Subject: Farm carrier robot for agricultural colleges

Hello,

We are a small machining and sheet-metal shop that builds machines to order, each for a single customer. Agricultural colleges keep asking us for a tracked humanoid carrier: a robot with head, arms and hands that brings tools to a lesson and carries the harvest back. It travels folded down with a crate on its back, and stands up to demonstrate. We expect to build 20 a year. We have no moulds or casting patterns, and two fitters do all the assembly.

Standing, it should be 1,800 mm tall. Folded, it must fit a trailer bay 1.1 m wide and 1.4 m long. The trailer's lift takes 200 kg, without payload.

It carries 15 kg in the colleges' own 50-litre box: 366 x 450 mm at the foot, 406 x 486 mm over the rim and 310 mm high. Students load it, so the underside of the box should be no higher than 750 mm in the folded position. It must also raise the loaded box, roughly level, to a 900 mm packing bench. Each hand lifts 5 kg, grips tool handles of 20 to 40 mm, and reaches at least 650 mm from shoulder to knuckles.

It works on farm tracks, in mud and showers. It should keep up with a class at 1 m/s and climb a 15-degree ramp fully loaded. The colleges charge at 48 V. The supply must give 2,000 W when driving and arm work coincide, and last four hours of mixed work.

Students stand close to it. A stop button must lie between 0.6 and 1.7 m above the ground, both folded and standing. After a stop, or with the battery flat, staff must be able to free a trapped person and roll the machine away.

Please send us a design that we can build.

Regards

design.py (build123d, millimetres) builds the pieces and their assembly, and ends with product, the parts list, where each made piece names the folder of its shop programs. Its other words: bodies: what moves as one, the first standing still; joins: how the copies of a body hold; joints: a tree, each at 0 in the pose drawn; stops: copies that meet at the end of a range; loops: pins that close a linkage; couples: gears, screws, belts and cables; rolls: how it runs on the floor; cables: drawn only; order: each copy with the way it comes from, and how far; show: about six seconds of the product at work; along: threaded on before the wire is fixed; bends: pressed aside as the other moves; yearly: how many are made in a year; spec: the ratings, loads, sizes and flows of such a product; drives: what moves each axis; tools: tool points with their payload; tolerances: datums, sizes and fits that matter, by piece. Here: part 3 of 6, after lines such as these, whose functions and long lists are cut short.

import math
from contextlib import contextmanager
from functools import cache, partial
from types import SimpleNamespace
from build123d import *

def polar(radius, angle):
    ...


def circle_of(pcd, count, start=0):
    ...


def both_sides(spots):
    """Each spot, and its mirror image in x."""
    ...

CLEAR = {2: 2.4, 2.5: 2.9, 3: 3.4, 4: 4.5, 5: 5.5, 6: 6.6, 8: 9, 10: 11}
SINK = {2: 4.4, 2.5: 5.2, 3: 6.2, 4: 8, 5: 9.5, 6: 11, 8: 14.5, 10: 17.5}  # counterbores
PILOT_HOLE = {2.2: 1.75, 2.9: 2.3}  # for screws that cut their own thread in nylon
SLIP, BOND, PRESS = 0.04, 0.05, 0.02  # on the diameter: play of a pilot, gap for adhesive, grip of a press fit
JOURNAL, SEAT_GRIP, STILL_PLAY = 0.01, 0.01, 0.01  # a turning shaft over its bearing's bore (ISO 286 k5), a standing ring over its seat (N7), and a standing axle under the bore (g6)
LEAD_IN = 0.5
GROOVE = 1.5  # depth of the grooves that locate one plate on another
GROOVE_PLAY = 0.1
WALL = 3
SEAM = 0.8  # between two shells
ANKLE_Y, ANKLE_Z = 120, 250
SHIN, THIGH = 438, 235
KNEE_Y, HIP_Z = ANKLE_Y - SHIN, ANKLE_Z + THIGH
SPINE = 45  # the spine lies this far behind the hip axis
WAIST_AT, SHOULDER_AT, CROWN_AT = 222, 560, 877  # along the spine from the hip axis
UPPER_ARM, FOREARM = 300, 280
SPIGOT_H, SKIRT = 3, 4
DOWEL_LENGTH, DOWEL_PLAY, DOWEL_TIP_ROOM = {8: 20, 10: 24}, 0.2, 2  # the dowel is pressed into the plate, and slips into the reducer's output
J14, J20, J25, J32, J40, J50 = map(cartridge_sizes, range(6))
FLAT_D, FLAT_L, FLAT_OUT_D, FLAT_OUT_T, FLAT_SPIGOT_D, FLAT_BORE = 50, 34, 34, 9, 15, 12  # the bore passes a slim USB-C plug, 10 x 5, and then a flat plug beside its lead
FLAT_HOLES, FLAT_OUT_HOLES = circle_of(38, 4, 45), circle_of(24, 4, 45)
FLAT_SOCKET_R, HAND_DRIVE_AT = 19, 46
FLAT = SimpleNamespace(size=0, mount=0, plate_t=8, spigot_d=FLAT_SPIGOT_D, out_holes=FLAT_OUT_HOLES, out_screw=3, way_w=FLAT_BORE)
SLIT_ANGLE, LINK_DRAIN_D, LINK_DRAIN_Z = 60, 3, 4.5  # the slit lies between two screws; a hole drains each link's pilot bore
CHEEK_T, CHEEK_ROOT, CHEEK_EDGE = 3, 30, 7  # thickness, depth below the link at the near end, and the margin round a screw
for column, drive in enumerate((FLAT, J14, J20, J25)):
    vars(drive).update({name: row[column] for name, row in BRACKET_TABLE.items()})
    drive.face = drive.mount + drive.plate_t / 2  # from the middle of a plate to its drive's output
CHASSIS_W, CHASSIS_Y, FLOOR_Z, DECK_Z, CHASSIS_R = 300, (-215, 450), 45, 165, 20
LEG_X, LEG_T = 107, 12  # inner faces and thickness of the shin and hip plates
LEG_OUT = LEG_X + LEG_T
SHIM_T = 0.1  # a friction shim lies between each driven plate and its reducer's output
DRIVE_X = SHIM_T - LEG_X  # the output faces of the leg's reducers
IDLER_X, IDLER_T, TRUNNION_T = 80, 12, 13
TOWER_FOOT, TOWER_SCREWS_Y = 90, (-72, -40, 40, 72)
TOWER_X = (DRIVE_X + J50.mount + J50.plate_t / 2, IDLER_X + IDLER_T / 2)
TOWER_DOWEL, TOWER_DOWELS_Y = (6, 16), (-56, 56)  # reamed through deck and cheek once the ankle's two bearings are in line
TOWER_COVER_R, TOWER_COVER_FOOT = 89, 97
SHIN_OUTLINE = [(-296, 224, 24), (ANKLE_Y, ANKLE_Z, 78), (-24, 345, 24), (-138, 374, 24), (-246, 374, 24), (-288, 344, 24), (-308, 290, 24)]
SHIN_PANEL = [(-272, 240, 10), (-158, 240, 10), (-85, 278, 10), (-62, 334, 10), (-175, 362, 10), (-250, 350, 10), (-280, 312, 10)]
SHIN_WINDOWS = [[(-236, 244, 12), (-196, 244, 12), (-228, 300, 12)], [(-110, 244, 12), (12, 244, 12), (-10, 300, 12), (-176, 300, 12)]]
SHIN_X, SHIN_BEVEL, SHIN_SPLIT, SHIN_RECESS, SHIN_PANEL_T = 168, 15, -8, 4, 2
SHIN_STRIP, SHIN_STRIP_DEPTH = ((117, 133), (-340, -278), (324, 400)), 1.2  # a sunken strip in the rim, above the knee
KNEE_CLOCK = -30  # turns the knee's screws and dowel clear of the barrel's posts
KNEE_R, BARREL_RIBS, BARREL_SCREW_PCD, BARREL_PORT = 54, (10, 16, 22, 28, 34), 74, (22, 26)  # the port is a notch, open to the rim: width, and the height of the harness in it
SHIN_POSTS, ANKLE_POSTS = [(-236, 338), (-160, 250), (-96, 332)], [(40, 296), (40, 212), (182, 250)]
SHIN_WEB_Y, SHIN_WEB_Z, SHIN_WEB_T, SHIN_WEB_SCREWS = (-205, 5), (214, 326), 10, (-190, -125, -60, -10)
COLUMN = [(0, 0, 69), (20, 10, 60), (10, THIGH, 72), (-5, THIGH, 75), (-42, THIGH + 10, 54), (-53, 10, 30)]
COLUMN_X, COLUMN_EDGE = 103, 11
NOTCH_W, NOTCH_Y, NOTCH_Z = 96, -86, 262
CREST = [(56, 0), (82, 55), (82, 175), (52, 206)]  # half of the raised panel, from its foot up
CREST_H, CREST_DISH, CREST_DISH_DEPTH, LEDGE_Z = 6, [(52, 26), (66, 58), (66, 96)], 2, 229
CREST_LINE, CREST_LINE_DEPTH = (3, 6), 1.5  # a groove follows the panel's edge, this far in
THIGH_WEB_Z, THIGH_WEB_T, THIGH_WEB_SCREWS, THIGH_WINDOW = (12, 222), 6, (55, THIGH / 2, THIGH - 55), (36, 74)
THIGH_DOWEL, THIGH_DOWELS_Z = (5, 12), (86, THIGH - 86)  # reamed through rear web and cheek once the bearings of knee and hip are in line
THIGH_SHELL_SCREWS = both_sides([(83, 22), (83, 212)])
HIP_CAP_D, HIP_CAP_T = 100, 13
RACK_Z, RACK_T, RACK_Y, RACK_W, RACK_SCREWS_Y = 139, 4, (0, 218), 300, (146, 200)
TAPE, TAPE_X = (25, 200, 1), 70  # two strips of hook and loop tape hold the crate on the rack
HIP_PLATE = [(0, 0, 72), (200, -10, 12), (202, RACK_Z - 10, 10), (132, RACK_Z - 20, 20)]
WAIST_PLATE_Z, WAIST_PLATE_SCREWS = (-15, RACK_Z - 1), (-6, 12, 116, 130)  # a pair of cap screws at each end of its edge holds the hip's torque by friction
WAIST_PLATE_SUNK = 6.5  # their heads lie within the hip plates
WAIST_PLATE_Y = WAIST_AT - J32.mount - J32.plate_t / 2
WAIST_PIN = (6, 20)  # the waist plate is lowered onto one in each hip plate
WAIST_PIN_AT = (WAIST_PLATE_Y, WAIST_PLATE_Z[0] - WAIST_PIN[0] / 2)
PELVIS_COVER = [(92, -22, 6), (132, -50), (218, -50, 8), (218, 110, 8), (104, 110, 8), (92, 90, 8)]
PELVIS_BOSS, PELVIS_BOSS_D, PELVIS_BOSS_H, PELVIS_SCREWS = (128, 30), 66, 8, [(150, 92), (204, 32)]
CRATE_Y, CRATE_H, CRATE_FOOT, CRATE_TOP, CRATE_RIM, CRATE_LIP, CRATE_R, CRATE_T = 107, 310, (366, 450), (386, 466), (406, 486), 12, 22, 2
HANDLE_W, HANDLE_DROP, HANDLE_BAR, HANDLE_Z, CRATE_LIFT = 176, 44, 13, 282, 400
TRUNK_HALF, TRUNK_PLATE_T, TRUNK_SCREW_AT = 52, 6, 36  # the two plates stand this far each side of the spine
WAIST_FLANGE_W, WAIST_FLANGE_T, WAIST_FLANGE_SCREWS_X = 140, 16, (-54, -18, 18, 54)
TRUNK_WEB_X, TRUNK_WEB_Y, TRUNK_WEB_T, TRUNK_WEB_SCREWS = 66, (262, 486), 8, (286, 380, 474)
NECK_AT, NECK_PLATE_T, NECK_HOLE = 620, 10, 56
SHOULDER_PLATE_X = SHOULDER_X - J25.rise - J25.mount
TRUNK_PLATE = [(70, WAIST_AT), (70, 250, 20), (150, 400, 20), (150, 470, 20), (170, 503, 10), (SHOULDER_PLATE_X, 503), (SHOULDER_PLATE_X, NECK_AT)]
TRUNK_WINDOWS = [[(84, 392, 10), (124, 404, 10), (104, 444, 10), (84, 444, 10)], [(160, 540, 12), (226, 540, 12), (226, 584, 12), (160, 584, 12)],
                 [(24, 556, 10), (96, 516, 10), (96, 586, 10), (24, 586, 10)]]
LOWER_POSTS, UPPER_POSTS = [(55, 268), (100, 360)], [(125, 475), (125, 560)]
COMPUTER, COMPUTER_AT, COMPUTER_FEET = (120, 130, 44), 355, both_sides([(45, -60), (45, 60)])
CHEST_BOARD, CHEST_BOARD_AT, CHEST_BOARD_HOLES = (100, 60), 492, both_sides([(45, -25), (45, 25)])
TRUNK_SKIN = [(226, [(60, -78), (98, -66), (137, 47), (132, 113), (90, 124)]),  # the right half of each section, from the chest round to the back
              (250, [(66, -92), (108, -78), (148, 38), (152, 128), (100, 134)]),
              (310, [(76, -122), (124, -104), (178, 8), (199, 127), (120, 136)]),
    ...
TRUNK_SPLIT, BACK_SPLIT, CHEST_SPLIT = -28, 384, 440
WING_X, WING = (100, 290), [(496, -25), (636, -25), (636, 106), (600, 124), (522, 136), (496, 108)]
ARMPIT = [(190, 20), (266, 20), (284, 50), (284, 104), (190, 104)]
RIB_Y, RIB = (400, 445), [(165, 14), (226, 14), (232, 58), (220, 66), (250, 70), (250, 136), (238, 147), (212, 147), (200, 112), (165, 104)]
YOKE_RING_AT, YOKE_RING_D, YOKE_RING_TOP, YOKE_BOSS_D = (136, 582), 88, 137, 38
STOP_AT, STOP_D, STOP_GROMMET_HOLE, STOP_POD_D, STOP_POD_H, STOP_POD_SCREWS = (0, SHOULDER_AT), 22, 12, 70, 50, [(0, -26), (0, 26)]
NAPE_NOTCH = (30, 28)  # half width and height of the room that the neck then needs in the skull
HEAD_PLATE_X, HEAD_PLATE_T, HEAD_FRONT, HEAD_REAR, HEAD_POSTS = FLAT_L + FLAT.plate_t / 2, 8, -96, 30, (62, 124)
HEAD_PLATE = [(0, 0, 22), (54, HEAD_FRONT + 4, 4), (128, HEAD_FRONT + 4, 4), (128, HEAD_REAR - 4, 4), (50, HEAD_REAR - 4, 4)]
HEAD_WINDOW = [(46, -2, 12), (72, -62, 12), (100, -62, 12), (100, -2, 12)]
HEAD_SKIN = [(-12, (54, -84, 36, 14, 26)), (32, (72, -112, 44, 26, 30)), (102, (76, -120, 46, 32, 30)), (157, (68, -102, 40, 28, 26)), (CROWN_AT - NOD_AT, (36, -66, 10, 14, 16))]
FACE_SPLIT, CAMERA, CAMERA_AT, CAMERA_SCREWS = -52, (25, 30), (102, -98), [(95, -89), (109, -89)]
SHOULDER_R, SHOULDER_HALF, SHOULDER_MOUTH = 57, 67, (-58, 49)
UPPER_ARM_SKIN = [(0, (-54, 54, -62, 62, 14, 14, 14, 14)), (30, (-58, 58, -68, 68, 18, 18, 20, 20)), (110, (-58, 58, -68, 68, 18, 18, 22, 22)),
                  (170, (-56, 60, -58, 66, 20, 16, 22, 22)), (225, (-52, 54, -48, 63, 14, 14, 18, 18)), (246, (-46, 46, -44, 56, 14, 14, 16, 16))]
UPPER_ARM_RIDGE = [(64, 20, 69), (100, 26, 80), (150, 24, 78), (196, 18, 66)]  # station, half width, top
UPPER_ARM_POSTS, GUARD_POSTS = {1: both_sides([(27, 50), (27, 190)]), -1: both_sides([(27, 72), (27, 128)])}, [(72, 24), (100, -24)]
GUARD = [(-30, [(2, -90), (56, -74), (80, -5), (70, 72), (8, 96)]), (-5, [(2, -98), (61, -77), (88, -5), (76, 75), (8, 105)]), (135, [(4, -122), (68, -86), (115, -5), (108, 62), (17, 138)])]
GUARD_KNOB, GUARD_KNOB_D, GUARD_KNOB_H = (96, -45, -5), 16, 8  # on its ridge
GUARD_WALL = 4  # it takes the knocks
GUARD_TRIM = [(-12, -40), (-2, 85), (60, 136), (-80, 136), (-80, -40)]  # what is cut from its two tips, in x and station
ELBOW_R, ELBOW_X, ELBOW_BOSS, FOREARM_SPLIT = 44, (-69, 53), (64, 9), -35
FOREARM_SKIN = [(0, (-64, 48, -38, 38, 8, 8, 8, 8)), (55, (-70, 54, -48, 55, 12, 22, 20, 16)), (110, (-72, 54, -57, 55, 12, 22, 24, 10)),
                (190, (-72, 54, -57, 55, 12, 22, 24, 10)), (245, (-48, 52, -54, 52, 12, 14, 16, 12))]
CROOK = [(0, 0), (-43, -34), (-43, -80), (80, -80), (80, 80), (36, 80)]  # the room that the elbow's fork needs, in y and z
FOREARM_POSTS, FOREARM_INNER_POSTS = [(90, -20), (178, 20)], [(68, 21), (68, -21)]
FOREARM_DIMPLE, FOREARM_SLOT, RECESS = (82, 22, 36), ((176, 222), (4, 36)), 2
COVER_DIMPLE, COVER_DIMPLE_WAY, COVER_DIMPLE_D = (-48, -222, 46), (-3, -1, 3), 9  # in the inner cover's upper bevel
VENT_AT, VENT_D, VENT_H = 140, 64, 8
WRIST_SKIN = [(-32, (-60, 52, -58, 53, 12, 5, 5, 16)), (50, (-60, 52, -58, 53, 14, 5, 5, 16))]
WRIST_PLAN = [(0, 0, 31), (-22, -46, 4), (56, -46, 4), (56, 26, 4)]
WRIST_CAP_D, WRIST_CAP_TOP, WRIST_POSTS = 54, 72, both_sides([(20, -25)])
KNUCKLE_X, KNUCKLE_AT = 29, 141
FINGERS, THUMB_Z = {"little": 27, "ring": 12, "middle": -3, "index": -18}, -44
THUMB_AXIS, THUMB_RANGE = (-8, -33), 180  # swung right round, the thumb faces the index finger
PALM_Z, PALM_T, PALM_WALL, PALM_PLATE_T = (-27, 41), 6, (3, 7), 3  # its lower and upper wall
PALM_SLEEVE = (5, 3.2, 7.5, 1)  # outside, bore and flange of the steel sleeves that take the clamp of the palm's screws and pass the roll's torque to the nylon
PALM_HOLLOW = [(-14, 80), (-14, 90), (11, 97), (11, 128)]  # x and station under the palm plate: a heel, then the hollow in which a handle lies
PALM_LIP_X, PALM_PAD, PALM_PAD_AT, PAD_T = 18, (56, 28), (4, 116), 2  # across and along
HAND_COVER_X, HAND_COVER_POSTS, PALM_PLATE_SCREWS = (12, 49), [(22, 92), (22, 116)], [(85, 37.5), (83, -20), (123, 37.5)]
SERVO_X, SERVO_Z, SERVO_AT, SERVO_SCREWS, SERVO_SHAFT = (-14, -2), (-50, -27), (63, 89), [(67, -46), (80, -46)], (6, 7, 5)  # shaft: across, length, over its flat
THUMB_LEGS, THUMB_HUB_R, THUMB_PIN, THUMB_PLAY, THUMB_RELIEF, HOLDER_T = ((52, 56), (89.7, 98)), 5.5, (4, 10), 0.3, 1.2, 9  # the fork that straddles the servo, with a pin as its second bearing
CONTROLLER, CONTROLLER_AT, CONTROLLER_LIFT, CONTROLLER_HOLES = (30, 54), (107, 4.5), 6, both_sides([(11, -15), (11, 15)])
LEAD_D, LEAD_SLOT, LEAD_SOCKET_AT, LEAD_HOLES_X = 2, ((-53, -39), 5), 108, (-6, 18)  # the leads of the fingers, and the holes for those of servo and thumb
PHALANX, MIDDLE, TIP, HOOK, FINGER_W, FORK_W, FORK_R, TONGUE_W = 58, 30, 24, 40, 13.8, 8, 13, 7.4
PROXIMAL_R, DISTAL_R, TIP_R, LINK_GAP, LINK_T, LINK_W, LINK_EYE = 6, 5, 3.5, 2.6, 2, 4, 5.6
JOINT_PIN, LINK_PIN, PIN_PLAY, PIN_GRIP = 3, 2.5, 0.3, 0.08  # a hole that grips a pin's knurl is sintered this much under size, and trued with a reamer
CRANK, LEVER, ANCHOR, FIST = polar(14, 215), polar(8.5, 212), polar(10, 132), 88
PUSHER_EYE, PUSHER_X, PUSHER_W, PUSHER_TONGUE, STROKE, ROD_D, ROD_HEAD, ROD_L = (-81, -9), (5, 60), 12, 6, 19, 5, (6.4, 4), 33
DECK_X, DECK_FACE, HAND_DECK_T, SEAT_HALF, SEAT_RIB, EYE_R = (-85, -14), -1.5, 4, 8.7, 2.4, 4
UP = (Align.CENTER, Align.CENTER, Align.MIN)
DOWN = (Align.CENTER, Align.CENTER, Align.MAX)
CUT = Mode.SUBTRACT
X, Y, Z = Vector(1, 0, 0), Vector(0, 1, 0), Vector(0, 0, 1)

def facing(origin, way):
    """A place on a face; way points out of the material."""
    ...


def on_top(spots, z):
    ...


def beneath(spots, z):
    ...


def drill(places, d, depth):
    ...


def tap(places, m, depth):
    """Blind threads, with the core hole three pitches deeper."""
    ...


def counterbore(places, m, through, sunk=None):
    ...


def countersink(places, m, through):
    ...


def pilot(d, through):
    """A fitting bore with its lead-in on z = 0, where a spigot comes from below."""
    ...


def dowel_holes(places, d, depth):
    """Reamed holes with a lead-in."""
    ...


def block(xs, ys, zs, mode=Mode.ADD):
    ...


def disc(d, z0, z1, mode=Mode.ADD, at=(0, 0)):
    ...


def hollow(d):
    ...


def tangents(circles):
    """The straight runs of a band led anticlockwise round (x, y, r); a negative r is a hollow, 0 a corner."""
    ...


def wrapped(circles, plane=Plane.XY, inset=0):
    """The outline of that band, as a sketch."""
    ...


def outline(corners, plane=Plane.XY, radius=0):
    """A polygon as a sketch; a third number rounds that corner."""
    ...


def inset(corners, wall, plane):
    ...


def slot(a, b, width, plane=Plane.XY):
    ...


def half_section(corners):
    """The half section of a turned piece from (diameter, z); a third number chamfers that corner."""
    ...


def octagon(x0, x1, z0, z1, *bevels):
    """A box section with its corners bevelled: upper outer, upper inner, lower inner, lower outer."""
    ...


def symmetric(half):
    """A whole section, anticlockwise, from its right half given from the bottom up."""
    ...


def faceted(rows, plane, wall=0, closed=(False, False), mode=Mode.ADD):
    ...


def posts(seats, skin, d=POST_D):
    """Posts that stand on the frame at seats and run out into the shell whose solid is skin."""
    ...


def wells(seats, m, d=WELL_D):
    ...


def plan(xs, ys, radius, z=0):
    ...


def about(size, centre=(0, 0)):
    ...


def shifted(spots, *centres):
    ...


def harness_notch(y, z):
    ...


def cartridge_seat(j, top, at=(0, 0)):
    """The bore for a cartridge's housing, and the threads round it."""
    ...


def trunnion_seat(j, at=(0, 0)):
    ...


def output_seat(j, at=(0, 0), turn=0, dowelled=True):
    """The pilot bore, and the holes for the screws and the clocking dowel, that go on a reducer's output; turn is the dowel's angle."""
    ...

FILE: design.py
def make_ankle_cheek(driven):
    thickness, foot = J50.plate_t if driven else IDLER_T, DECK_Z - ANKLE_Z
    with BuildPart() as cheek:
        extrude(wrapped([(0, 0, J50.plate_r), (-TOWER_FOOT, foot, 0), (TOWER_FOOT, foot, 0)]), thickness)
        cartridge_seat(J50, thickness) if driven else trunnion_seat(J50)
        tap([facing((y, foot, thickness / 2), -Y) for y in TOWER_SCREWS_Y], 8, 12)
        dowel_holes([facing((y, foot, thickness / 2), -Y) for y in TOWER_DOWELS_Y], TOWER_DOWEL[0] - SEAT_GRIP, TOWER_DOWEL[1] / 2 + 2)
        if not driven:
            tap([Rot(0, 0, angle) * facing((0, J50.plate_r, thickness / 2), Y) for angle in (-45, 45)], 4, 9)
    return cheek.part


def make_trunnion(j):
    d, _, width = j.bearing
    shoulder, spigot = IDLER_X + IDLER_T - LEG_X, j.spigot_d - SLIP
    with BuildPart() as trunnion:
        revolve(half_section([(d - 12, SPIGOT_H, 1), (spigot, SPIGOT_H, LEAD_IN), (spigot, 0), (j.out_d, 0, LEAD_IN), (j.out_d, -TRUNNION_T, LEAD_IN), (d + 3, -TRUNNION_T),
                              (d + 3, shoulder), (d + JOURNAL, shoulder), (d + JOURNAL, shoulder - width - 1, LEAD_IN), (d - 12, shoulder - width - 1, 1)]), Axis.Z)
        drill(on_top(j.out_holes, 0), j.out_screw, TRUNNION_T)
    return trunnion.part


def make_friction_shim(j):
    """z = 0 lies on the inner face of a driven plate."""
    with BuildPart() as shim:
        disc(j.out_d - 2 * LEAD_IN, -SHIM_T, 0)
        hollow(j.spigot_d + 2 * LEAD_IN)
        drill(on_top(j.out_holes, 0), CLEAR[j.out_screw], SHIM_T)
        drill(on_top([j.dowel_at], 0), j.dowel + 2 * DOWEL_PLAY, SHIM_T)
    return shim.part


TOWER_COVER_SEATS = [Rot(angle, 0, 0) * Pos(TOWER_X[1], 0, J50.plate_r) for angle in (-45, 45)]


def make_tower_cover():
    foot = DECK_Z - ANKLE_Z + SEAM
    profile = lambda wall, low: wrapped([(0, 0, TOWER_COVER_R - wall), (wall - TOWER_COVER_FOOT, low, 0), (TOWER_COVER_FOOT - wall, low, 0)], Plane.YZ)
    with BuildPart() as cover:
        extrude(profile(0, foot), COLUMN_X, both=True)
        skin = cover.part
        extrude(profile(WALL, foot - 1), COLUMN_X - WALL, both=True, mode=CUT)
        extrude(slot((0, 0), (0, 2 * foot), J50.nose_d + 4, Plane.YZ), LEG_X, both=True, mode=CUT)
        extrude(harness_notch(TOWER_COVER_FOOT + WALL, foot), 4 * WALL, -Y, mode=CUT)
        add(posts(TOWER_COVER_SEATS, skin))
        wells(TOWER_COVER_SEATS, 4)
    return cover.part

def make_shin_plate():
    knee = (KNEE_Y, ANKLE_Z)
    with BuildPart() as plate:
        extrude(wrapped(SHIN_OUTLINE, inset=WALL + 1), LEG_T)
        disc(2 * KNEE_R, 0, LEG_T, at=knee)
        for window in SHIN_WINDOWS:
            extrude(wrapped(window), LEG_T, mode=CUT)
        output_seat(J50, (ANKLE_Y, ANKLE_Z), 30)
        output_seat(J40, knee, 270 + KNEE_CLOCK)
        drill(on_top([(y, z) for y in SHIN_WEB_SCREWS for z in SHIN_WEB_Z], LEG_T), CLEAR[6], LEG_T)
        drill(on_top(SHIN_POSTS + ANKLE_POSTS + shifted(circle_of(BARREL_SCREW_PCD, 3, 180), knee), LEG_T), 4, LEG_T)
    return plate.part


def make_shin_web():
    with BuildPart() as web:
        extrude(plan((-LEG_X, LEG_X), SHIN_WEB_Y, 0), SHIN_WEB_T)
        for x in (-46, 46):
            extrude(slot((x, SHIN_WEB_Y[0] + 52), (x, SHIN_WEB_Y[1] - 52), 56), SHIN_WEB_T, mode=CUT)
        tap([facing((side * LEG_X, y, SHIN_WEB_T / 2), X * side) for side in (-1, 1) for y in SHIN_WEB_SCREWS], 6, 15)
    return web.part


def on_shin(spots):
    return [facing((LEG_OUT, y, z), X) for y, z in spots]


def make_shin_cover(knee_end):
    at = Plane.YZ.offset
    body = lambda wall, floor, mode: loft([wrapped(SHIN_OUTLINE, at(LEG_X + 1 - wall), wall), wrapped(SHIN_OUTLINE, at(SHIN_X - SHIN_BEVEL - wall), wall),
                                          wrapped(SHIN_OUTLINE, at(SHIN_X - floor), SHIN_BEVEL + wall)], ruled=True, mode=mode)
    seats = on_shin(SHIN_POSTS if knee_end else ANKLE_POSTS)
    with BuildPart() as strip:
        block(*SHIN_STRIP)
        extrude(wrapped(SHIN_OUTLINE, at(0), SHIN_STRIP_DEPTH), SHIN_X, mode=CUT)
    with BuildPart() as cover:
        body(0, 0, Mode.ADD)
        skin = cover.part
        body(WALL, SHIN_RECESS + 2 if knee_end else WALL, CUT)
        block((0, SHIN_X + 1), (SHIN_SPLIT, 400) if knee_end else (-400, SHIN_SPLIT + SEAM), (0, 500), CUT)
        add(posts(seats, skin))
        wells(seats, 4)
        if knee_end:
            extrude(wrapped(SHIN_PANEL, at(SHIN_X)), -SHIN_RECESS, mode=CUT)
            add(strip.part, mode=CUT)
            drill([facing((SHIN_X, KNEE_Y, ANKLE_Z), X)], 2 * KNEE_R + 1, SHIN_X)
    return cover.part


def make_shin_panel():
    with BuildPart() as panel:
        extrude(wrapped(SHIN_PANEL, inset=SEAM), SHIN_PANEL_T)
        disc(2 * KNEE_R + 2, 0, SHIN_PANEL_T, CUT, (KNEE_Y, ANKLE_Z))
    return panel.part


BARREL_SEATS = on_top(circle_of(BARREL_SCREW_PCD, 3, 270), 0)


def make_knee_barrel():
    """z = 0 lies on the shin plate; y points along the shin."""
    d, height = 2 * KNEE_R, SHIN_X - LEG_OUT
    ribs = [corner for z in BARREL_RIBS for corner in ((d, z), (d - 2.4, z + 0.6), (d - 2.4, z + 1.8), (d, z + 2.4))]
    face = [(d, height - 7), (d - 14, height), (d - 22, height), (d - 26, height - 3), (56, height - 3), (52, height + 1), (40, height + 1), (36, height - 2), (0, height - 2)]
    with BuildPart() as barrel:
        revolve(half_section([(0, 0), (d, 0), *ribs, *face]), Axis.Z)
        skin = barrel.part
        revolve(half_section([(0, 0), (d - 8, 0), (d - 8, height - 6, 4), (0, height - 6)]), Axis.Z, mode=CUT)
        add(posts(BARREL_SEATS, skin, 12))
        wells(BARREL_SEATS, 4)
        extrude(slot((0, 0), (0, BARREL_PORT[1]), BARREL_PORT[0], Plane.XZ.offset(-KNEE_R)), 8, mode=CUT)  # it drops over the harness, which comes in under the shin cover
    return barrel.part


def make_thigh_cheek(driven):
    r, (window_y, window_z) = J40.plate_r, THIGH_WINDOW
    with BuildPart() as cheek:
        extrude(slot((0, 0), (0, THIGH), 2 * r), IDLER_T)
        extrude(plan((-window_y, window_y), (window_z, THIGH - window_z), 14), IDLER_T, mode=CUT)
        for z in (0, THIGH):
            cartridge_seat(J40, IDLER_T, (0, z)) if driven else trunnion_seat(J40, (0, z))
        tap([facing((side * r, z, IDLER_T / 2), X * side) for side in (-1, 1) for z in THIGH_WEB_SCREWS], 5, 12)
        rear = 1 if driven else -1
        dowel_holes([facing((rear * r, z, IDLER_T / 2), X * rear) for z in THIGH_DOWELS_Z], THIGH_DOWEL[0] - SEAT_GRIP, THIGH_DOWEL[1] / 2 + 2)
    return cheek.part


THIGH_WEB_HOLES, THIGH_DOWELS = ([(x, z) for x in (DRIVE_X + J40.mount + J40.plate_t / 2, IDLER_X + IDLER_T / 2) for z in row] for row in (THIGH_WEB_SCREWS, THIGH_DOWELS_Z))


def make_thigh_web():
    half = IDLER_X + IDLER_T
    with BuildPart() as web:
        extrude(plan((-half, half), THIGH_WEB_Z, 5), THIGH_WEB_T)
        extrude(plan((-22, 62), (THIGH_WEB_Z[0] + 36, THIGH_WEB_Z[1] - 36), 20), THIGH_WEB_T, mode=CUT)
        drill(on_top(THIGH_WEB_HOLES, THIGH_WEB_T), CLEAR[5], THIGH_WEB_T)
        drill(on_top(THIGH_SHELL_SCREWS, THIGH_WEB_T), 4, THIGH_WEB_T)
        dowel_holes(on_top(THIGH_DOWELS, THIGH_WEB_T), THIGH_DOWEL[0], THIGH_WEB_T)
    return web.part


def on_thigh(end):
    return [facing((x, end * (J40.plate_r + THIGH_WEB_T), z), Y * end) for x, z in THIGH_SHELL_SCREWS]


def make_column_shell(end):
    """The rear half (-1) with the raised panel, or the front half (1)."""
    def column(wall):
        with BuildPart() as solid:
            extrude(wrapped(COLUMN, Plane.YZ, wall), COLUMN_X - wall, both=True)
            fillet(solid.faces().filter_by(Axis.X).edges(), COLUMN_EDGE - wall)
        return solid.part

    top, foot = tangents(COLUMN)[4]
    up = Vector(0, top.X - foot.X, top.Y - foot.Y).normalized()
    face = Plane(Vector(0, foot.X, foot.Y) - up * foot.Y, X, X.cross(up))
    with BuildPart() as shell:
        add(column(0))
        if end < 0:
            inner = [(x - CREST_H, z + (CREST_H if z < 100 else -CREST_H) * (1 if x < 60 else 0.4)) for x, z in CREST]
            loft([outline(symmetric(CREST), face.offset(-2 * WALL), 6), outline(symmetric(CREST), face, 6), outline(symmetric(inner), face.offset(CREST_H), 4)], ruled=True)
            extrude(outline(symmetric(CREST_DISH), face.offset(CREST_H), 4), -CREST_DISH_DEPTH, mode=CUT)
            outside, inside = (inset(symmetric(inner), margin, face.offset(CREST_H)) for margin in CREST_LINE)
            extrude(outside - inside, CREST_LINE_DEPTH, -face.z_dir, mode=CUT)
            extrude(slot((COLUMN_EDGE + 4 - COLUMN_X, LEDGE_Z), (COLUMN_X - COLUMN_EDGE - 4, LEDGE_Z), 7, face.offset(-1)), 3.5)
        skin = shell.part
        add(column(WALL), mode=CUT)
        block((-LEG_X, LEG_X), (end * SEAM / 2, -end * 200), (-100, 400), CUT)
        add(posts(on_thigh(end), skin))
        wells(on_thigh(end), 4)
        drill([facing((LEG_X, 0, z), X) for z in (0, THIGH)], J40.nose_d + 4, 2 * LEG_X)
        extrude(slot((0, NOTCH_Y + NOTCH_W / 2), (0, 200), NOTCH_W, Plane.XY.offset(NOTCH_Z)), 100, mode=CUT)
    return shell.part


HIP_CAP_HOLES = circle_of(J40.out_pcd, 3)


def make_hip_cap():
    """z = 0 lies on the hip plate; x points to the robot's back."""
    t = HIP_CAP_T
    with BuildPart() as cap:
        revolve(half_section([(0, 0), (HIP_CAP_D, 0, LEAD_IN), (HIP_CAP_D, t, 4), (56, t), (52, t - 2), (40, t - 2), (36, t), (0, t)]), Axis.Z)
        drill(beneath(J40.out_holes, 0), SINK[8], 8.5)
        counterbore(on_top(HIP_CAP_HOLES, t), 3, t)
    return cap.part


def make_hip_plate(side):
    outer_face = [Pos(y, z, LEG_T) if side > 0 else facing((y, z, 0), -Z) for y, z in ((WAIST_PLATE_Y, z) for z in WAIST_PLATE_SCREWS)]
    with BuildPart() as plate:
        extrude(wrapped(HIP_PLATE), LEG_T)
        output_seat(J40, turn=30, dowelled=side < 0)
        drill(on_top(circle_of(J40.out_pcd, 3, 90), LEG_T), 3, LEG_T)
        drill(on_top(PELVIS_SCREWS, LEG_T), 4, LEG_T)
        counterbore(outer_face, 6, LEG_T, WAIST_PLATE_SUNK)
        dowel_holes((on_top if side > 0 else beneath)([WAIST_PIN_AT], LEG_T * (side > 0)), WAIST_PIN[0] - SEAT_GRIP, LEG_T)
        tap([facing((y, RACK_Z, LEG_T / 2), Y) for y in RACK_SCREWS_Y], 5, 10)
    return plate.part


def make_waist_plate():
    """The waist axis is the origin; x points to the robot's back."""
    t, half = J32.plate_t, LEG_X - GROOVE_PLAY / 2
    with BuildPart() as plate:
        extrude(plan([z - SPINE for z in WAIST_PLATE_Z], (-half, half), 0), t)
        for side in (-1, 1):
            extrude(slot((-30, side * 75), (64, side * 75), 18), t, mode=CUT)
        cartridge_seat(J32, t)
        tap([facing((z - SPINE, side * half, t / 2), Y * side) for side in (-1, 1) for z in WAIST_PLATE_SCREWS], 6, 16)
    return plate.part


RACK_SCREWS = both_sides([(LEG_X + LEG_T / 2, y) for y in RACK_SCREWS_Y])


def make_rack():
    with BuildPart() as rack:
        extrude(plan((-RACK_W / 2, RACK_W / 2), RACK_Y, 20), RACK_T)
        countersink(on_top(RACK_SCREWS, RACK_T), 5, RACK_T)
    return rack.part


def make_tape():
    with BuildPart() as tape:
        Box(*TAPE, align=UP)
    return tape.part


PELVIS_SEATS = [facing((side * (LEG_OUT + 0.3), y, z), X * side) for side in (-1, 1) for y, z in PELVIS_SCREWS]


def make_pelvis_cover():
    inside, low = LEG_OUT + 0.3, PELVIS_COVER[1][1]
    with BuildPart() as cover:
        extrude(outline(PELVIS_COVER, Plane.YZ), inside + WALL, both=True)
        block((-inside, inside), (0, 300), (low + WALL, 200), CUT)
        for side in (-1, 1):
            with Locations(facing((side * (inside + WALL), *PELVIS_BOSS), X * side)):
                Cone(PELVIS_BOSS_D / 2, PELVIS_BOSS_D / 2 - 5, PELVIS_BOSS_H, align=UP)
            drill([facing((side * (inside + WALL + PELVIS_BOSS_H), *PELVIS_BOSS), X * side)], PELVIS_BOSS_D / 2, PELVIS_BOSS_H / 2)
        wells(PELVIS_SEATS, 4)
        drill([facing((inside + WALL, WAIST_PLATE_Y, z), X) for z in WAIST_PLATE_SCREWS[:2]], 15, 2 * (inside + WALL))  # the waist plate's screws go in here
    return cover.part


def make_crate():
    ring = lambda size, z, inset=0, radius=CRATE_R: plan(*about((size[0] - 2 * inset, size[1] - 2 * inset)), radius - inset, z)
    with BuildPart() as crate:
        loft([ring(CRATE_FOOT, 0), ring(CRATE_TOP, CRATE_H)], ruled=True)
        extrude(ring(CRATE_RIM, CRATE_H), -CRATE_T)
        extrude(ring(CRATE_RIM, CRATE_H) - ring(CRATE_RIM, CRATE_H, CRATE_T), CRATE_LIP, dir=-Z)
        for end in (-1, 1):
            for x in (-1, 1):
                inner = x * (HANDLE_W / 2 - HANDLE_BAR - 0.3)
                block((inner, inner - x * 4), (end * (CRATE_TOP[1] / 2 - 4), end * (CRATE_RIM[1] / 2 - 1)), (HANDLE_Z - 10, CRATE_H - 1))  # lugs of the handles
                for rib in (CRATE_TOP[1] / 2 - 30, CRATE_TOP[1] / 2 - 60):
                    block((x * (CRATE_TOP[0] / 2 - 4), x * (CRATE_RIM[0] / 2 - 1)), (end * rib, end * (rib + CRATE_T)), (CRATE_H - 65, CRATE_H - 1))
        loft([ring(CRATE_FOOT, CRATE_T, CRATE_T), ring(CRATE_TOP, CRATE_H, CRATE_T)], ruled=True, mode=CUT)
    return crate.part


def make_crate_handle():
    """Hangs from z = 0 on the crate's -y end."""
    with BuildPart() as handle:
        for side in (-1, 1):
            block((side * HANDLE_W / 2, side * (HANDLE_W / 2 - HANDLE_BAR - 0.3)), (0, -9), (8, -HANDLE_DROP + HANDLE_BAR))
        extrude(plan((-22, 0), (-HANDLE_DROP, HANDLE_BAR - HANDLE_DROP), 3).moved(Plane.YZ.location), HANDLE_W / 2 + 4, both=True)
    return handle.part


# Trunk, neck and head


def make_waist_flange():
    """The waist axis is the origin; x points to the robot's back."""
    t, half = WAIST_FLANGE_T, TRUNK_HALF - GROOVE_PLAY / 2
    with BuildPart() as flange:
        extrude(plan((-half, half), (-WAIST_FLANGE_W / 2, WAIST_FLANGE_W / 2), 0), t)
        pilot(J32.spigot_d, t)
        drill(on_top(J32.out_holes, t), CLEAR[J32.out_screw], t)
        tap([facing((end * half, y, t / 2), X * end) for end in (-1, 1) for y in WAIST_FLANGE_SCREWS_X], 6, 12)
    return flange.part


def make_trunk_web():
    """Drawn along the spine and toward the back; it stands between the trunk's plates, and takes their shear."""
    t, near, far = TRUNK_WEB_T, TRUNK_WEB_SCREWS[0], TRUNK_WEB_SCREWS[-1]
    with BuildPart() as web:
        extrude(plan(TRUNK_WEB_Y, (-TRUNK_HALF, TRUNK_HALF), 0), t)
        for start, end in ((near + 16, TRUNK_WEB_SCREWS[1] - 42), (TRUNK_WEB_SCREWS[1] + 42, far - 26)):
            extrude(slot((start, 0), (end, 0), 56), t, mode=CUT)
        tap([facing((y, end * TRUNK_HALF, t / 2), Y * end) for end in (-1, 1) for y in TRUNK_WEB_SCREWS], 4, 8)
    return web.part


def between_trunk_plates(t):
    """A square plate with two threads in each of two opposite edges."""
    extrude(plan(*about((2 * TRUNK_HALF, 2 * TRUNK_HALF)), 0), t)
    tap([facing((x, end * TRUNK_HALF, t / 2), Y * end) for end in (-1, 1) for x in (-TRUNK_SCREW_AT, TRUNK_SCREW_AT)], 5, 12)


def make_shoulder_plate():
    with BuildPart() as plate:
        between_trunk_plates(J25.plate_t)
        cartridge_seat(J25, J25.plate_t)
    return plate.part


def make_neck_plate():
    with BuildPart() as plate:
        between_trunk_plates(NECK_PLATE_T)
        extrude(slot((-FLAT_SOCKET_R - 1, 0), (1, 0), FLAT.way_w), NECK_PLATE_T, mode=CUT)
        drill(on_top(FLAT_HOLES, NECK_PLATE_T), CLEAR[3], NECK_PLATE_T)
    return plate.part


WAIST_FLANGE_SCREWS = [(x, WAIST_AT + WAIST_FLANGE_T / 2) for x in WAIST_FLANGE_SCREWS_X]
WEB_SCREWS = both_sides([(TRUNK_WEB_X, y) for y in TRUNK_WEB_SCREWS])
TRUNK_SCREWS = both_sides([(TRUNK_SCREW_AT, NECK_AT - NECK_PLATE_T / 2), *((SHOULDER_PLATE_X - J25.plate_t / 2, SHOULDER_AT + end * TRUNK_SCREW_AT) for end in (-1, 1))])


def make_trunk_plate():
    t = TRUNK_PLATE_T
    with BuildPart() as plate:
        extrude(outline(TRUNK_PLATE + [(-x, *rest) for x, *rest in TRUNK_PLATE[::-1]]), t)
        for window in TRUNK_WINDOWS:
            extrude(wrapped(window), t, mode=CUT)
            extrude(wrapped([(-x, *rest) for x, *rest in window[::-1]]), t, mode=CUT)
        extrude(plan((-32, 32), (COMPUTER_AT - 90, COMPUTER_AT + 96), 12), t, mode=CUT)
        for m, spots in ((6, WAIST_FLANGE_SCREWS), (5, TRUNK_SCREWS), (4, WEB_SCREWS)):
            drill(on_top(spots, t), CLEAR[m], t)
        drill(on_top(both_sides(LOWER_POSTS + UPPER_POSTS) + shifted(COMPUTER_FEET, (0, COMPUTER_AT)) + shifted(STOP_POD_SCREWS, STOP_AT), t), 4, t)
        drill(on_top([STOP_AT], t), STOP_GROMMET_HOLE, t)
        drill(on_top(shifted(CHEST_BOARD_HOLES, (0, CHEST_BOARD_AT)), t), 3, t)
    return plate.part


@cache
def trunk_skin(wall=0):
    with BuildPart() as skin:
        faceted([(-y, symmetric(half)) for y, half in TRUNK_SKIN], Plane.XZ, wall, (True, True))
    return skin.part


def on_trunk(spots, end):
    """Seats on the back plate (1) or the chest plate (-1)."""
    return [facing((x, y, SPINE + end * (TRUNK_HALF + TRUNK_PLATE_T)), Z * end) for x, y in spots]


def make_back_shell():
    seats = on_trunk(LOWER_POSTS, 1)
    with BuildPart() as shell:
        add(trunk_skin())
        add(trunk_skin(WALL), mode=CUT)
        block((SEAM / 2, 300), (0, BACK_SPLIT), (TRUNK_SPLIT, 200), Mode.INTERSECT)
        block((0, WAIST_FLANGE_W / 2 + 4), (0, WAIST_AT + 20), (-100, SPINE + TRUNK_HALF + TRUNK_PLATE_T + 7), CUT)
        add(posts(seats, trunk_skin(WALL / 2)))
        wells(seats, 4)
    return shell.part


def make_yoke():
    seats, (inner, outer), (near, far) = on_trunk(UPPER_POSTS, 1), WING_X, RIB_Y
    wing, rib = outline(WING, Plane.YZ.offset(inner)), outline(RIB, Plane.XZ.offset(-far))
    with BuildPart() as yoke:
        add(trunk_skin())
        extrude(wing, outer - inner)
        extrude(rib, far - near)
        disc(YOKE_RING_D, YOKE_RING_TOP - 30, YOKE_RING_TOP, at=YOKE_RING_AT)
        skin = yoke.part
        add(trunk_skin(WALL), mode=CUT)
        extrude(inset(WING, WALL, Plane.YZ.offset(inner + WALL)), outer - inner - 2 * WALL, mode=CUT)
        extrude(inset(RIB, WALL, Plane.XZ.offset(WALL - far)), far - near - 2 * WALL, mode=CUT)
        block((SEAM / 2, 300), (BACK_SPLIT + SEAM, 700), (TRUNK_SPLIT, 200), Mode.INTERSECT)
        drill([Pos(*YOKE_RING_AT, YOKE_RING_TOP)], YOKE_RING_D - 24, 3)
        with Locations((*YOKE_RING_AT, YOKE_RING_TOP - 3)):
            Cone(YOKE_BOSS_D / 2, YOKE_BOSS_D / 2 - 3, 5, align=UP)
        drill([Pos(*STOP_AT, 200)], STOP_POD_D + 2 * SEAM, 100)
        drill([facing((outer, SHOULDER_AT, SPINE), X)], J25.nose_d + 7, WALL)
        drill([facing((0, TRUNK_SKIN[-1][0], SPINE), Y)], NECK_HOLE, WALL + 1)
        extrude(outline(ARMPIT, Plane.XZ.offset(-WING[0][0]), 4), -WALL, mode=CUT)
        add(posts(seats, skin))
        wells(seats, 4)
    return yoke.part


def make_stop_pod():
    """z = 0 lies on the back plate."""
    seats, inside = on_top(STOP_POD_SCREWS, 0), STOP_POD_D - 2 * WALL
    with BuildPart() as pod:
        revolve(half_section([(0, 0), (STOP_POD_D, 0), (STOP_POD_D, STOP_POD_H, 2), (0, STOP_POD_H)]), Axis.Z)
        skin = pod.part
        disc(inside, 0, STOP_POD_H - WALL, CUT)
        add(posts(seats, skin))
        wells(seats, 4)
        hollow(STOP_D + 0.3)
    return pod.part


def make_front_shell(chest):
    seats = on_trunk(both_sides(UPPER_POSTS if chest else LOWER_POSTS), -1)
    with BuildPart() as shell:
        add(trunk_skin())
        add(trunk_skin(WALL), mode=CUT)
        block((-300, 300), (CHEST_SPLIT + SEAM, 700) if chest else (0, CHEST_SPLIT), (-200, TRUNK_SPLIT - SEAM), Mode.INTERSECT)
        add(posts(seats, trunk_skin(WALL / 2)))
        wells(seats, 4)
        if not chest:  # air for the computer
            for x in (-40, -20, 0, 20, 40):
                extrude(slot((x, COMPUTER_AT + 15), (x, COMPUTER_AT + 65), 6, Plane.XY.offset(-200)), 100, mode=CUT)
    return shell.part


def make_head_plate():
    """Drawn along the spine and toward the back, from the axis of the nod."""
    t = HEAD_PLATE_T
    with BuildPart() as plate:
        extrude(wrapped(HEAD_PLATE), t)
        extrude(wrapped(HEAD_WINDOW), t, mode=CUT)
        pilot(FLAT_SPIGOT_D, t)
        drill(on_top(FLAT_OUT_HOLES + CAMERA_SCREWS, t), CLEAR[3], t)
        tap([facing((y, z, t / 2), Y * math.copysign(1, z)) for y in HEAD_POSTS for z in (HEAD_FRONT, HEAD_REAR)], 4, 9)
    return plate.part


def on_head(end):
    return [facing((HEAD_PLATE_X + HEAD_PLATE_T / 2, y, HEAD_REAR if end > 0 else HEAD_FRONT), Z * end) for y in HEAD_POSTS]


def make_head_shell(end):
    """The skull (1) or the face (-1)."""
    rows = [(-y, octagon(-half, half, front, rear, nape, nape, cheek, cheek)) for y, (half, front, rear, nape, cheek) in HEAD_SKIN]
    with BuildPart() as shell:
        faceted(rows, Plane.XZ)
        skin = shell.part
        faceted(rows, Plane.XZ, WALL, (False, True), CUT)
        block((-100, 100), (-100, 300), (FACE_SPLIT + end * SEAM / 2, end * 200), Mode.INTERSECT)
        add(posts(on_head(end), skin, 12))
        wells(on_head(end), 4)
        if end > 0:
            extrude(plan((-NAPE_NOTCH[0], NAPE_NOTCH[0]), (-50, NAPE_NOTCH[1]), 8), 60, mode=CUT)
        else:
            extrude(plan(*about((2 * HEAD_PLATE_X + 2, CAMERA[0] + 2), (0, CAMERA_AT[0])), 1, HEAD_FRONT), -50, mode=CUT)
    return shell.part


def make_camera():
    (ys, zs), front = about(CAMERA, CAMERA_AT), CAMERA_AT[1] - CAMERA[1] / 2
    with BuildPart() as camera:
        extrude(plan((-HEAD_PLATE_X, HEAD_PLATE_X), ys, 2, zs[0]), CAMERA[1])
        drill(beneath(both_sides([(0, CAMERA_AT[0]), (25, CAMERA_AT[0])]), front), 11, 1.5)
        drill([facing((HEAD_PLATE_X, y, z), X) for y, z in CAMERA_SCREWS], 3, 6)
    return camera.part


# Arm


def flat_mount_outline():
    return wrapped([(0, 0, FLAT_D / 2), (-FLAT.foot, FLAT.half, 0), (-FLAT.foot, -FLAT.half, 0)])


def make_ring_plate(j):
    """Closes the channel before it, and carries a cartridge; its foot points to -x and stands in the link's groove."""
    t, channel = j.plate_t, J25 if j is J20 else J20
    half, (m, length) = channel.link_half, channel.cheek_screw
    with BuildPart() as plate:
        extrude(outline([(-j.foot, -half), (j.plate_r, -half, 4), (j.plate_r, half, 4), (-j.foot, half)]), t)
        cartridge_seat(j, t)
        tap([facing((-j.foot, side * j.edge_at, t / 2), -X) for side in (-1, 1)], j.edge_screw, 2 * j.edge_screw + 2)
        tap([facing((x, side * half, t / 2), Y * side) for side in (-1, 1) for x in channel.cheek_end_screws], m, length - CHEEK_T + 1.5)
    return plate.part


def make_flat_mount():
    j = FLAT
    with BuildPart() as mount:
        extrude(flat_mount_outline(), j.plate_t)
        extrude(slot((1, 0), (-2 * j.foot, 0), j.way_w), j.plate_t, mode=CUT)
        drill(on_top(FLAT_HOLES, j.plate_t), CLEAR[3], j.plate_t)
        tap([facing((-j.foot, side * j.edge_at, j.plate_t / 2), -X) for side in (-1, 1)], j.edge_screw, 2 * j.edge_screw + 3)
    return mount.part


def bracket_outline(j, plane):
    return wrapped([(0, j.rise, j.plate_r), (-j.half, j.flange_t, 0), (j.half, j.flange_t, 0)], plane)


def make_bracket(j):
    """Its flange lies on an output, and its upright carries the next cartridge, whose output points to -y."""
    t, face = j.flange_t, Plane.XZ.offset(j.plate_t / 2)
    seat = face.location * Pos(0, j.rise) * Rot(0, 0, 90)
    with BuildPart() as bracket:
        disc(2 * j.half, 0, t)
        extrude(bracket_outline(j, face), -j.plate_t)
        pilot(j.spigot_d, t + j.arch)
        extrude(slot((0, 0), polar(2 * j.half, SLIT_ANGLE), j.slit), t, mode=CUT)
        drill(on_top(j.out_holes, t), CLEAR[j.out_screw], t)
        dowel_holes([seat], j.body_d, j.plate_t)
        drill([seat * hole for hole in on_top(j.holes, 0)], j.screw, j.plate_t)
    return bracket.part


def make_neck_flange():
    """Lies on the neck's output, with a groove along x for the flat mount."""
    j, t = FLAT, FLAT.flange_t
    with BuildPart() as flange:
        disc(2 * j.half, 0, t)
        block((-j.foot, j.foot), about([j.plate_t + GROOVE_PLAY])[0], (t - GROOVE, t), CUT)
        pilot(j.spigot_d, t)
        counterbore(on_top(j.out_holes, t), j.out_screw, t)
        counterbore(beneath(both_sides([(j.edge_at, 0)]), 0), j.edge_screw, t)
    return flange.part


def link_reach(j):
    """From a link's joint to the middle of the next joint's plate."""
    face, after = {25: (UPPER_ARM - J20.rise, J20), 20: (FOREARM - J14.rise, J14), 14: (HAND_DRIVE_AT, FLAT)}[j.size]
    return face - after.mount - after.plate_t / 2, after


def make_link(j):
    """Lies on an output and runs along x to a groove in its underside."""
    (reach, after), t, half = link_reach(j), j.link_t, j.link_half
    end = reach + after.plate_t / 2 + 4
    with BuildPart() as link:
        extrude(wrapped([(0, 0, half), (end - 4, 4 - half, 4), (end - 4, half - 4, 4)]), t)
        block(about([after.plate_t + GROOVE_PLAY], [reach])[0], (-half, half), (0, GROOVE), CUT)
        extrude(slot((j.way[0], 0), (j.way[1], 0), j.way[2]), t, mode=CUT)  # the cable dives through
        pilot(j.spigot_d, t)
        drill([facing((-half, 0, LINK_DRAIN_Z), -X)], LINK_DRAIN_D, half)
        drill(on_top(j.out_holes, t), CLEAR[j.out_screw], t)
        drill(on_top([(reach, side * after.edge_at) for side in (-1, 1)], t), CLEAR[after.edge_screw], t)
        if j.cheek_screws:
            m, length = j.cheek_screw
            tap([facing((x, side * half, t / 2), Y * side) for side in (-1, 1) for x in j.cheek_screws], m, length - CHEEK_T + 1.5)
        if j is J25:
            drill(on_top([(s, x) for x, s in UPPER_ARM_POSTS[1] + UPPER_ARM_POSTS[-1]], t), 4, t)
        elif j is J20:
            drill(on_top([(x, side * abs(y)) for x, y in FOREARM_POSTS + FOREARM_INNER_POSTS[:1] for side in (-1, 1)], t), 4, t)
        else:
            drill(on_top([(-y, x) for x, y in WRIST_POSTS], t), 3, t)
    return link.part


def cheek_holes(j):
    reach, after = link_reach(j)
    return [(x, j.link_t / 2) for x in j.cheek_screws] + [(reach, GROOVE - after.foot - x) for x in j.cheek_end_screws]


def make_cheek(j):
    """A side of a link's channel: x runs along the link, whose underside is y = 0."""
    (reach, _), (start, nose), t = link_reach(j), j.cheek_start, j.link_t
    end, low = reach + CHEEK_EDGE, cheek_holes(j)[-1][1] - CHEEK_EDGE
    front = [(start, 0, 3), (start + nose, 0, 5)] if nose else []
    with BuildPart() as cheek:
        extrude(outline([(end, t, 3), (start, t, 3), *front, (start + nose + 8, -CHEEK_ROOT, 8), (end - 40, low, 20), (end, low, 5)]), CHEEK_T)
        drill(on_top(cheek_holes(j), CHEEK_T), CLEAR[j.cheek_screw[0]], CHEEK_T)
    return cheek.part


def boxed(rows):
    return [(station, octagon(*box)) for station, box in rows]


def on_upper_arm(out):
    return [facing((x, -s, J25.face + J25.link_t * (out > 0)), Z * out) for x, s in UPPER_ARM_POSTS[out]]


GUARD_SEATS = [facing((UPPER_ARM_SKIN[1][1][1], -s, z), X) for s, z in GUARD_POSTS]

@cache
def upper_arm_skin(wall=0):
    d, half = 2 * (SHOULDER_R - wall), SHOULDER_HALF - wall
    with BuildPart() as skin:
        revolve(half_section([(0, -half), (d, -half, 6), (d, half, 6), (0, half)]), Axis.Z)
        faceted(boxed(UPPER_ARM_SKIN), Plane.XZ, wall, (False, True))
        faceted([(s, [(-w - 8, 56), (w + 8, 56), (w - 6, top), (6 - w, top)]) for s, w, top in UPPER_ARM_RIDGE], Plane.XZ, wall, (True, True))
    return skin.part


def make_upper_arm_shell(out):
    """The rear half (1) or the front half (-1)."""
    seats, end, (low, high) = on_upper_arm(out), UPPER_ARM_SKIN[-1][0], SHOULDER_MOUTH
    guard = [seat for seat in GUARD_SEATS if seat.position.Z * out > 0]
    with BuildPart() as shell:
        add(upper_arm_skin())
        add(upper_arm_skin(WALL), mode=CUT)
        block((-100, 100), (-300, 100), (out * SEAM / 2, out * 100), Mode.INTERSECT)
        extrude(outline([(-100, -55), (-30, -55), (-30, 30), (52, 30), (52, 100), (-100, 100)], Plane.XY.offset(low)), high - low, mode=CUT)
        drill([facing((0, -end, 0), -Y)], J20.nose_d + 4, WALL + 1)
        add(posts(seats, upper_arm_skin(WALL / 2), 12))
        wells(seats, 4)
        with Locations(*[seat * Pos(0, 0, -1) for seat in guard]):
            Cylinder(4.5, 12, align=DOWN)
        drill(guard, PILOT_HOLE[2.9], 12)
    return shell.part


def make_guard():
    rows = [(s, [(-60, edge[0][1] - 8), *edge, (-60, edge[-1][1] + 8)]) for s, edge in GUARD]
    with BuildPart() as guard:
        faceted(rows, Plane.XZ)
        skin = guard.part
        faceted(rows, Plane.XZ, GUARD_WALL, mode=CUT)
        extrude(outline([(x, -s) for x, s in GUARD_TRIM]), 200, both=True, mode=CUT)
        add(posts(GUARD_SEATS, skin, 12))
        with Locations(facing(GUARD_KNOB, X) * Pos(0, 0, -2)):
            Cone(GUARD_KNOB_D / 2, GUARD_KNOB_D / 2 - 2, GUARD_KNOB_H + 2, align=UP)
        wells(GUARD_SEATS, 3, 7)
    return guard.part


def on_forearm(out):
    return [facing((J20.face + J20.link_t * (out > 0), -s, z), X * out) for s, z in (FOREARM_POSTS if out > 0 else FOREARM_INNER_POSTS)]


@cache
def forearm_skin(wall=0):
    (inner, outer), (boss_d, boss_h), d = ELBOW_X, ELBOW_BOSS, 2 * (ELBOW_R - wall)
    barrel = half_section([(0, inner + wall), (d, inner + wall, 3), (d, outer - wall, 3), (boss_d - 2 * wall, outer - wall), (boss_d - 16 - wall, outer + boss_h - wall), (0, outer + boss_h - wall)])
    with BuildPart() as skin:
        revolve(barrel.moved(Plane.YZ.location), Axis.X)
        faceted(boxed(FOREARM_SKIN), Plane.XZ, wall, (False, True))
    return skin.part


def make_forearm_shell(out):
    """The outer shell (1) or the inner cover (-1)."""
    seats, (end, _), (inner, outer, *_) = on_forearm(out), FOREARM_SKIN[-1], FOREARM_SKIN[2][1]
    (dimple_s, dimple_z, dimple_d), (slot_s, slot_z) = FOREARM_DIMPLE, FOREARM_SLOT
    with BuildPart() as shell:
        add(forearm_skin())
        add(forearm_skin(WALL), mode=CUT)
        block((FOREARM_SPLIT + out * SEAM / 2, out * 100), (-300, 100), (-100, 100), Mode.INTERSECT)
        add(posts(seats, forearm_skin(WALL / 2), 12))
        if out > 0:
            extrude(outline(CROOK, Plane.YZ), J20.half + 3, both=True, mode=CUT)
            extrude(slot((0, 0), (-60, 0), 2 * J14.half + 6, Plane.XZ.offset(end)), -WALL - 1, mode=CUT)
            drill([facing((outer, -dimple_s, dimple_z), X)], dimple_d, RECESS)
            extrude(plan([-s for s in slot_s], slot_z, 3).moved(Plane.YZ.offset(outer - RECESS).location), RECESS, dir=X, mode=CUT)
        else:
            drill([facing((inner, -VENT_AT, 0), -X)], VENT_D - 10 + 0.3, WALL + 1)
            drill([facing(COVER_DIMPLE, COVER_DIMPLE_WAY) * Pos(0, 0, RECESS)], COVER_DIMPLE_D, 2 * RECESS - 0.5)
        wells(seats, 4)
    return shell.part


def make_vent():
    """z = 0 lies on the forearm's inner cover."""
    with BuildPart() as vent:
        revolve(half_section([(0, -WALL), (VENT_D - 10, -WALL), (VENT_D - 10, 0), (VENT_D, 0), (VENT_D, VENT_H, 2), (VENT_D - 12, VENT_H), (VENT_D - 14, 3), (20, 3), (16, VENT_H), (0, VENT_H)]), Axis.Z)
        for a, b in zip(circle_of(28, 8), circle_of(VENT_D - 22, 8)):
            extrude(slot(a, b, 5), VENT_H, both=True, mode=CUT)
    return vent.part


WRIST_SEATS = on_top(WRIST_POSTS, J14.face + J14.link_t)


def make_wrist_cover():
    rows, top = boxed(WRIST_SKIN), WRIST_SKIN[0][1][3]
    with BuildPart() as cover:
        faceted(rows, Plane.XZ)
        skin = cover.part
        faceted(rows, Plane.XZ, WALL, mode=CUT)
        extrude(wrapped(WRIST_PLAN), 100, both=True, mode=Mode.INTERSECT)
        revolve(half_section([(WRIST_CAP_D, top - 1), (WRIST_CAP_D, WRIST_CAP_TOP, 3), (WRIST_CAP_D - 18, WRIST_CAP_TOP, 1), (WRIST_CAP_D - 18, top - 1)]), Axis.Z)
        add(posts(WRIST_SEATS, skin, 10))
        wells(WRIST_SEATS, 3, 6.5)
    return cover.part


# Hand


def knuckle(z, side=1):
    return located(Location(), (KNUCKLE_X, -KNUCKLE_AT, z), -Z * side, -Y, side)


def slab(corners, width, mode=Mode.ADD):
    extrude(wrapped(corners), width / 2, both=True, mode=mode)


def pin_holes(spots, d):
    drill(on_top(spots, 100), d, 200)


@cache
def finger_seat():
    """What the palm or the thumb's base has for one finger: a ribbed channel with a clevis for its actuator, and a slotted lug."""
    (rear, front), under, top, (lead, lead_w) = DECK_X, DECK_FACE + HAND_DECK_T, PUSHER_EYE[1] - EYE_R, LEAD_SLOT
    with BuildPart() as seat:
        extrude(outline([(rear, top, EYE_R), (front - 16, top, 4), (front - 6, DECK_FACE), (front, DECK_FACE), (front, under), (rear, under)]), SEAT_HALF, both=True)
        block((PUSHER_EYE[0] + EYE_R, front), (2 * top, DECK_FACE), about([2 * (SEAT_HALF - SEAT_RIB)])[0], CUT)
        block((rear, front), (2 * top, DECK_FACE), about([PUSHER_TONGUE + 2 * PIN_PLAY])[0], CUT)
        block((front - 4, front), (DECK_FACE, 9), (-SEAT_HALF, SEAT_HALF))
        slab([(0, 0, 4.5), (*ANCHOR, 3), (front - 1, 8, 1), (front - 1, DECK_FACE + 1, 1)], TONGUE_W)
        block((ANCHOR[0] - 4, 10), (-10, 12), (-LINK_GAP / 2, LINK_GAP / 2), CUT)
        extrude(slot((lead[0], 0), (lead[1], 0), lead_w, Plane.XZ), HAND_DECK_T, both=True, mode=CUT)
        pin_holes([(0, 0), PUSHER_EYE], JOINT_PIN - PIN_GRIP)
        pin_holes([ANCHOR], LINK_PIN - PIN_GRIP)
    return seat.part


def from_above(corners, z):
    """An outline in x and station, as a sketch."""
    return outline([(x, -s, *r) for x, s, *r in corners], Plane.XY.offset(z))


DECK_UNDER, DECK_BACK = KNUCKLE_X - DECK_FACE - HAND_DECK_T, KNUCKLE_X - DECK_FACE
HAND_COVER_SEATS = [Pos(x, -s, PALM_Z[1]) for x, s in HAND_COVER_POSTS]
PALM_PLATE_SEATS = [facing((PALM_HOLLOW[0 if s < PALM_HOLLOW[1][1] else -1][0] - PALM_PLATE_T + 1, -s, z), -X) for s, z in PALM_PLATE_SCREWS]
SERVO_SEATS = [facing((SERVO_X[0], -s, z), -X) for s, z in SERVO_SCREWS]
CONTROLLER_FACE = Plane((DECK_UNDER - CONTROLLER_LIFT, -CONTROLLER_AT[0], CONTROLLER_AT[1]), Y, -X).location
PALM_FACE = Plane((0, -HAND_DRIVE_AT - FLAT_L, 0), X, -Y)
THUMB_PIN_SEAT = facing((THUMB_AXIS[0], -THUMB_LEGS[0][0], THUMB_AXIS[1]), Y)


def make_palm():
    (low, high), (lower, upper), (heel, base), (_, front) = PALM_Z, PALM_WALL, PALM_HOLLOW[0], PALM_HOLLOW[-1]
    side, rear = PALM_HOLLOW + [(DECK_UNDER, front), (DECK_UNDER, base)], -THUMB_LEGS[0][1] - THUMB_PLAY
    with BuildPart() as frame:
        extrude(PALM_FACE * plan((heel, DECK_UNDER), PALM_Z, 0), PALM_T)
        drill([PALM_FACE.location * Pos(0, 0, PALM_T)], FLAT_SPIGOT_D + 0.2, PALM_T)
        drill([PALM_FACE.location * seat for seat in on_top(FLAT_OUT_HOLES, PALM_T)], PALM_SLEEVE[0] - PIN_GRIP, PALM_T)
        extrude(from_above(side, low), lower)
        extrude(from_above(side, high), -upper)
        block((DECK_UNDER, DECK_BACK), (-base, -front), (FINGERS["little"] + SEAT_HALF - 1, high))
        for z in FINGERS.values():
            with Locations(knuckle(z)):
                add(finger_seat())
        block((SERVO_X[1], DECK_BACK), (rear, -SERVO_AT[1]), (low - 3, low + 1))  # the servo's holder: a floor, a wall, and the lug for the thumb's pin
        block((SERVO_X[1], SERVO_X[1] + HOLDER_T), (rear, -SERVO_AT[1]), (SERVO_Z[0], low))
        block((SERVO_X[0], SERVO_X[1]), (rear, THUMB_PLAY - SERVO_AT[0]), (THUMB_AXIS[1] - 10, low))
        drill([THUMB_PIN_SEAT], THUMB_PIN[0] - PIN_GRIP, SERVO_AT[0] - THUMB_LEGS[0][0])
        drill([Pos(x, -base - PALM_T - LEAD_D, low + lower) for x in LEAD_HOLES_X], 2 * LEAD_D, 2 * lower)
        with Locations(*[CONTROLLER_FACE * Pos(*hole) for hole in CONTROLLER_HOLES]):
            Cylinder(2.5, CONTROLLER_LIFT + 1, align=DOWN)
        drill([CONTROLLER_FACE * Pos(*hole) for hole in CONTROLLER_HOLES], PILOT_HOLE[2.2], 6)
        drill([seat * Pos(0, 0, SERVO_X[0] - SERVO_X[1]) for seat in SERVO_SEATS], PILOT_HOLE[2.2], HOLDER_T)
        drill(HAND_COVER_SEATS, PILOT_HOLE[2.9], upper)
        drill([seat * Pos(0, 0, 1 - PALM_PLATE_T) for seat in PALM_PLATE_SEATS], PILOT_HOLE[2.9], 9)
    return frame.part


def make_palm_plate():
    ((heel, base), (_, brow), (floor, dip), (_, front)), t = PALM_HOLLOW, PALM_PLATE_T
    outside = [(PALM_LIP_X, front), (PALM_LIP_X, front + t), (floor - t, front + t, 1), (floor - t, dip + t - 0.5), (heel - t, brow + t - 0.5, 3), (heel - t, base)]
    with BuildPart() as plate:
        extrude(from_above(PALM_HOLLOW + outside, PALM_Z[0]), PALM_Z[1] - PALM_Z[0])
        counterbore([seat * Pos(0, 0, 1) for seat in PALM_PLATE_SEATS], 3, t, 1)
    return plate.part


def make_pad(size):
    with BuildPart() as pad:
        extrude(plan(*about(size), 2), PAD_T)
    return pad.part


def servo_shaft(start, end, play=0):
    """The thumb servo's shaft, with its flat, between two stations."""
    d, _, flat = SERVO_SHAFT
    with BuildPart() as shaft:
        with BuildSketch(Plane.XZ.offset(start)):
            with Locations(THUMB_AXIS):
                Circle((d + play) / 2)
                with Locations((0, flat - d / 2 + play / 2)):
                    Rectangle(d, d, align=(Align.CENTER, Align.MIN), mode=CUT)
        extrude(amount=end - start)
    return shaft.part


SERVO_END = facing((THUMB_AXIS[0], -SERVO_AT[1] - SERVO_SHAFT[1], THUMB_AXIS[1]), -Y)
HORN_T = THUMB_LEGS[1][1] - SERVO_AT[1] - SERVO_SHAFT[1]  # of the thumb's base, over the shaft's end


def make_thumb_base():
    (x, z), r = THUMB_AXIS, THUMB_HUB_R
    leg = [(x, z, r), (x + 12, z - r - 4, -4), (DECK_BACK - 1, THUMB_Z - SEAT_HALF + 1, 1), (DECK_BACK - 1, THUMB_Z + SEAT_HALF - 1, 1), (x + 16, z, r)]
    with BuildPart() as base:
        for start, end in THUMB_LEGS:
            extrude(wrapped(leg, Plane.XZ.offset(start)), end - start)
        block((x - r, x + 16), (-end, THUMB_RELIEF - end), (z - r + 2.5, THUMB_Z - SEAT_HALF), CUT)  # the thumb's tip passes here in the fist
        with Locations(knuckle(THUMB_Z)):
            add(finger_seat())
        add(servo_shaft(THUMB_LEGS[1][0], -SERVO_END.position.Y, 0.2), mode=CUT)
        drill([SERVO_END * Pos(0, 0, HORN_T)], CLEAR[2], HORN_T)
        drill([THUMB_PIN_SEAT], THUMB_PIN[0] + PIN_PLAY, THUMB_LEGS[0][1] - THUMB_LEGS[0][0])
    return base.part
